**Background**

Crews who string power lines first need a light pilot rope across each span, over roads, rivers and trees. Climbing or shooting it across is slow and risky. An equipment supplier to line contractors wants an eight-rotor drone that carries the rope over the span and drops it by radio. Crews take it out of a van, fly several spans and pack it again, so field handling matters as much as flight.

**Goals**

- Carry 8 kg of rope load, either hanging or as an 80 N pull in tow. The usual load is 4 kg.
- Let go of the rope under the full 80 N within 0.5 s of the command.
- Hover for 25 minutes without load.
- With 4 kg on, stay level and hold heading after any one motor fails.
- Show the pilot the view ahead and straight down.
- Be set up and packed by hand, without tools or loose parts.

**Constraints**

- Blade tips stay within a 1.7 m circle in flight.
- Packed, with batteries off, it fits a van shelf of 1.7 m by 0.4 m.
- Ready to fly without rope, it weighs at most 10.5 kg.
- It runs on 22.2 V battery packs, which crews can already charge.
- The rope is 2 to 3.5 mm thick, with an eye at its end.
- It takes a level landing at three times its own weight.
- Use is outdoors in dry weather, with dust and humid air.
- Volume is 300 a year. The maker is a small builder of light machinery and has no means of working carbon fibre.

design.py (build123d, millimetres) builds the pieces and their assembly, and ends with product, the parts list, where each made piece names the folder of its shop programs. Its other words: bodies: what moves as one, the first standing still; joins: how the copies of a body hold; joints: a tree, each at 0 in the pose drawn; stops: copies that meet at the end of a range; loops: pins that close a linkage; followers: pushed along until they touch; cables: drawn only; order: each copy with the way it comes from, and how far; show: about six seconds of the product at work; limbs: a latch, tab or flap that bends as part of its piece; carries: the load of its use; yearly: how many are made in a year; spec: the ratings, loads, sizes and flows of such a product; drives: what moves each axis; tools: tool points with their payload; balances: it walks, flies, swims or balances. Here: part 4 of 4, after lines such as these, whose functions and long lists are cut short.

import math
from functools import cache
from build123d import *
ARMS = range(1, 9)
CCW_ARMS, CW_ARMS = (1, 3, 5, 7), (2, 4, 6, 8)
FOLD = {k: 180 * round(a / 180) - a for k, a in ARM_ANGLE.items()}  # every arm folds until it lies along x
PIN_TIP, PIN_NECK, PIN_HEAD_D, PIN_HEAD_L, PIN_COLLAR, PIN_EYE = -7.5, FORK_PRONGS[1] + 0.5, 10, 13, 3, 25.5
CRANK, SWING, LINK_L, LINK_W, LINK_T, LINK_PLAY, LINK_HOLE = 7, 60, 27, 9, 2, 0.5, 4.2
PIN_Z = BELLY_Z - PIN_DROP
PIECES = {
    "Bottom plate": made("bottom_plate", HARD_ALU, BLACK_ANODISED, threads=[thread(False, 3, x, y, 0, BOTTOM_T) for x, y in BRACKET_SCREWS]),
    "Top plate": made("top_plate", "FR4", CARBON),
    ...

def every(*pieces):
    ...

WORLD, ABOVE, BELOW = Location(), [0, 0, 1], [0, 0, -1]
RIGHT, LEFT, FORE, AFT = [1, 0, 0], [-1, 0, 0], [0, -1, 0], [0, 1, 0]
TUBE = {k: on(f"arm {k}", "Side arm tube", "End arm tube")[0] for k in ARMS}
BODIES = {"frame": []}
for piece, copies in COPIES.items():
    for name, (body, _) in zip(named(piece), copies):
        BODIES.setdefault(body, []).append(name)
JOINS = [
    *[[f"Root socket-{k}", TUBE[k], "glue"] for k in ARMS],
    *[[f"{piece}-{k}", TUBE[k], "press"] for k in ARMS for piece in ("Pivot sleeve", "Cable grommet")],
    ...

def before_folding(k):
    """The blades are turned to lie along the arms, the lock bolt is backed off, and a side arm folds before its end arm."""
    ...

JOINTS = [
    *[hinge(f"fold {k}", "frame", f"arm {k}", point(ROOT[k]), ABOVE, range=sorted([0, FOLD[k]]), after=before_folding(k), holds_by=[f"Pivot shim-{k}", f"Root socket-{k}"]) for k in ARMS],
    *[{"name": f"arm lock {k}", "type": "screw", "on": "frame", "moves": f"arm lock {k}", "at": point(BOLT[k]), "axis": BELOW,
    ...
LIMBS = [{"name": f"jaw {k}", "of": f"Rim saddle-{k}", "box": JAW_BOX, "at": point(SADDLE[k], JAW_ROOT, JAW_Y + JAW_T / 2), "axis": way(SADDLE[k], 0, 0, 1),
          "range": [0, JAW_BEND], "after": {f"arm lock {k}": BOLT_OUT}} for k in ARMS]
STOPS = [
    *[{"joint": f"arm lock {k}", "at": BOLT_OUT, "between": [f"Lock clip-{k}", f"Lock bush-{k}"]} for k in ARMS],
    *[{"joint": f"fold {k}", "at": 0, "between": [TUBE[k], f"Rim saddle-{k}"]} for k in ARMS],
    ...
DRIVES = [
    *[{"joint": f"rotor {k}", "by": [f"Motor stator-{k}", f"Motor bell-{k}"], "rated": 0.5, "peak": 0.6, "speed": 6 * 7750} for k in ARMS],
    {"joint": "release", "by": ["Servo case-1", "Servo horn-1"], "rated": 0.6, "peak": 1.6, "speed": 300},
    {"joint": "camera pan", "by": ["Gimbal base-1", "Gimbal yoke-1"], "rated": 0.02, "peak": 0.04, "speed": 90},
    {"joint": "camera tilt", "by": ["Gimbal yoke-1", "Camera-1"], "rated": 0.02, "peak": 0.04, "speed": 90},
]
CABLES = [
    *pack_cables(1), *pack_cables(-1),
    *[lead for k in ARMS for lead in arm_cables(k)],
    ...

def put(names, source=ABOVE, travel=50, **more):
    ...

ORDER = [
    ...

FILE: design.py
    put(every("Battery tray"), travel=10), put(every("Tray screw", "Inner tray screw"), travel=20), put(every("Battery pad"), travel=10),
    put("Mast-1", travel=25), put("Set screw-1", FORE, 8), put("Puck seat-1", travel=12), put("Satellite receiver-1", travel=10), put("Bus plug-3", travel=15),
    *[put([f"Battery-{i}", f"Battery end-{2 * i - 1}", f"Battery end-{2 * i}"], travel=90) for i in (1, 2)],
    {"put": every("Battery strap"), "in_place": "wound"}, put(every("Battery plug"), AFT, 14), put("Lead tag-1", RIGHT, 20),
]


def spun(turns):
    return {f"rotor {k}": 360 * turns * (1 if k in CCW_ARMS else -1) for k in ARMS}


STOWED = {joint: value + spun(10).get(joint, 0) for k in ARMS for joint, value in before_folding(k).items() if not joint.startswith("fold")}

product = {
    "name": "Eight-rotor power line stringing drone",
    "yearly": 300,
    "pieces": PIECES,
    "bodies": BODIES,
    "joins": JOINS,
    "joints": JOINTS,
    "limbs": LIMBS,
    "followers": [{"joint": f"jaw {k}", "between": [f"jaw {k}", TUBE[k]], "toward": -1} for k in ARMS],
    "stops": STOPS,
    "loops": [{"between": ["link", "pin"], "at": [-PIN_EYE, 0, PIN_Z], "axis": AFT}],
    "drives": DRIVES,
    # At 7750 rpm each rotor lifts 30 N: 241 N in all against 170 N with the rated load, and 181 N with one motor out and its opposite idle
    "tools": [{"on": "Release fork-1", "at": [0, 0, PIN_Z], "payload_kg": 8}],
    "carries": [{"on": ["Release pin-1"], "newtons": 80}, {"on": ["Release pin-1"], "newtons": 80, "way": AFT}],  # hanging, and in tow
    "balances": True,
    "cables": CABLES,
    "order": ORDER,
    "show": [
        {"move": spun(1), "seconds": 0.7},
        {"move": spun(4) | {"camera pan": 40, "camera tilt": 30}, "seconds": 1.2, "steady": True},
        {"move": spun(7) | {"camera pan": 0, "camera tilt": 80}, "seconds": 1.2, "steady": True},
        {"move": spun(9) | {"release": 2 * SWING}, "seconds": 0.8, "steady": True},
        {"move": STOWED | {"release": 0, "camera tilt": 0}, "seconds": 0.9},
        {"move": {f"fold {k}": FOLD[k] for k in ARMS}, "seconds": 1.4},
    ],
    "spec": {
        "grams": 8200,
        "volts": 22.2, "watts": 950, "run_hours": 0.42,
        # Under 80 N of rope the pin's friction is 0.45 x 80 in the ring and 0.15 x 190 in the bushes; the servo's peak frees 280 N, more than the rotors can pull
        "work": [{"drive": "release", "by": "motor", "out": "pin", "travel": 10.5, "newtons": 65, "rated": 600}],
        "loads": [{"on": "Motor plate-1", "newtons": 36, "way": ABOVE}],  # a rotor's full thrust in a gust
    },
}
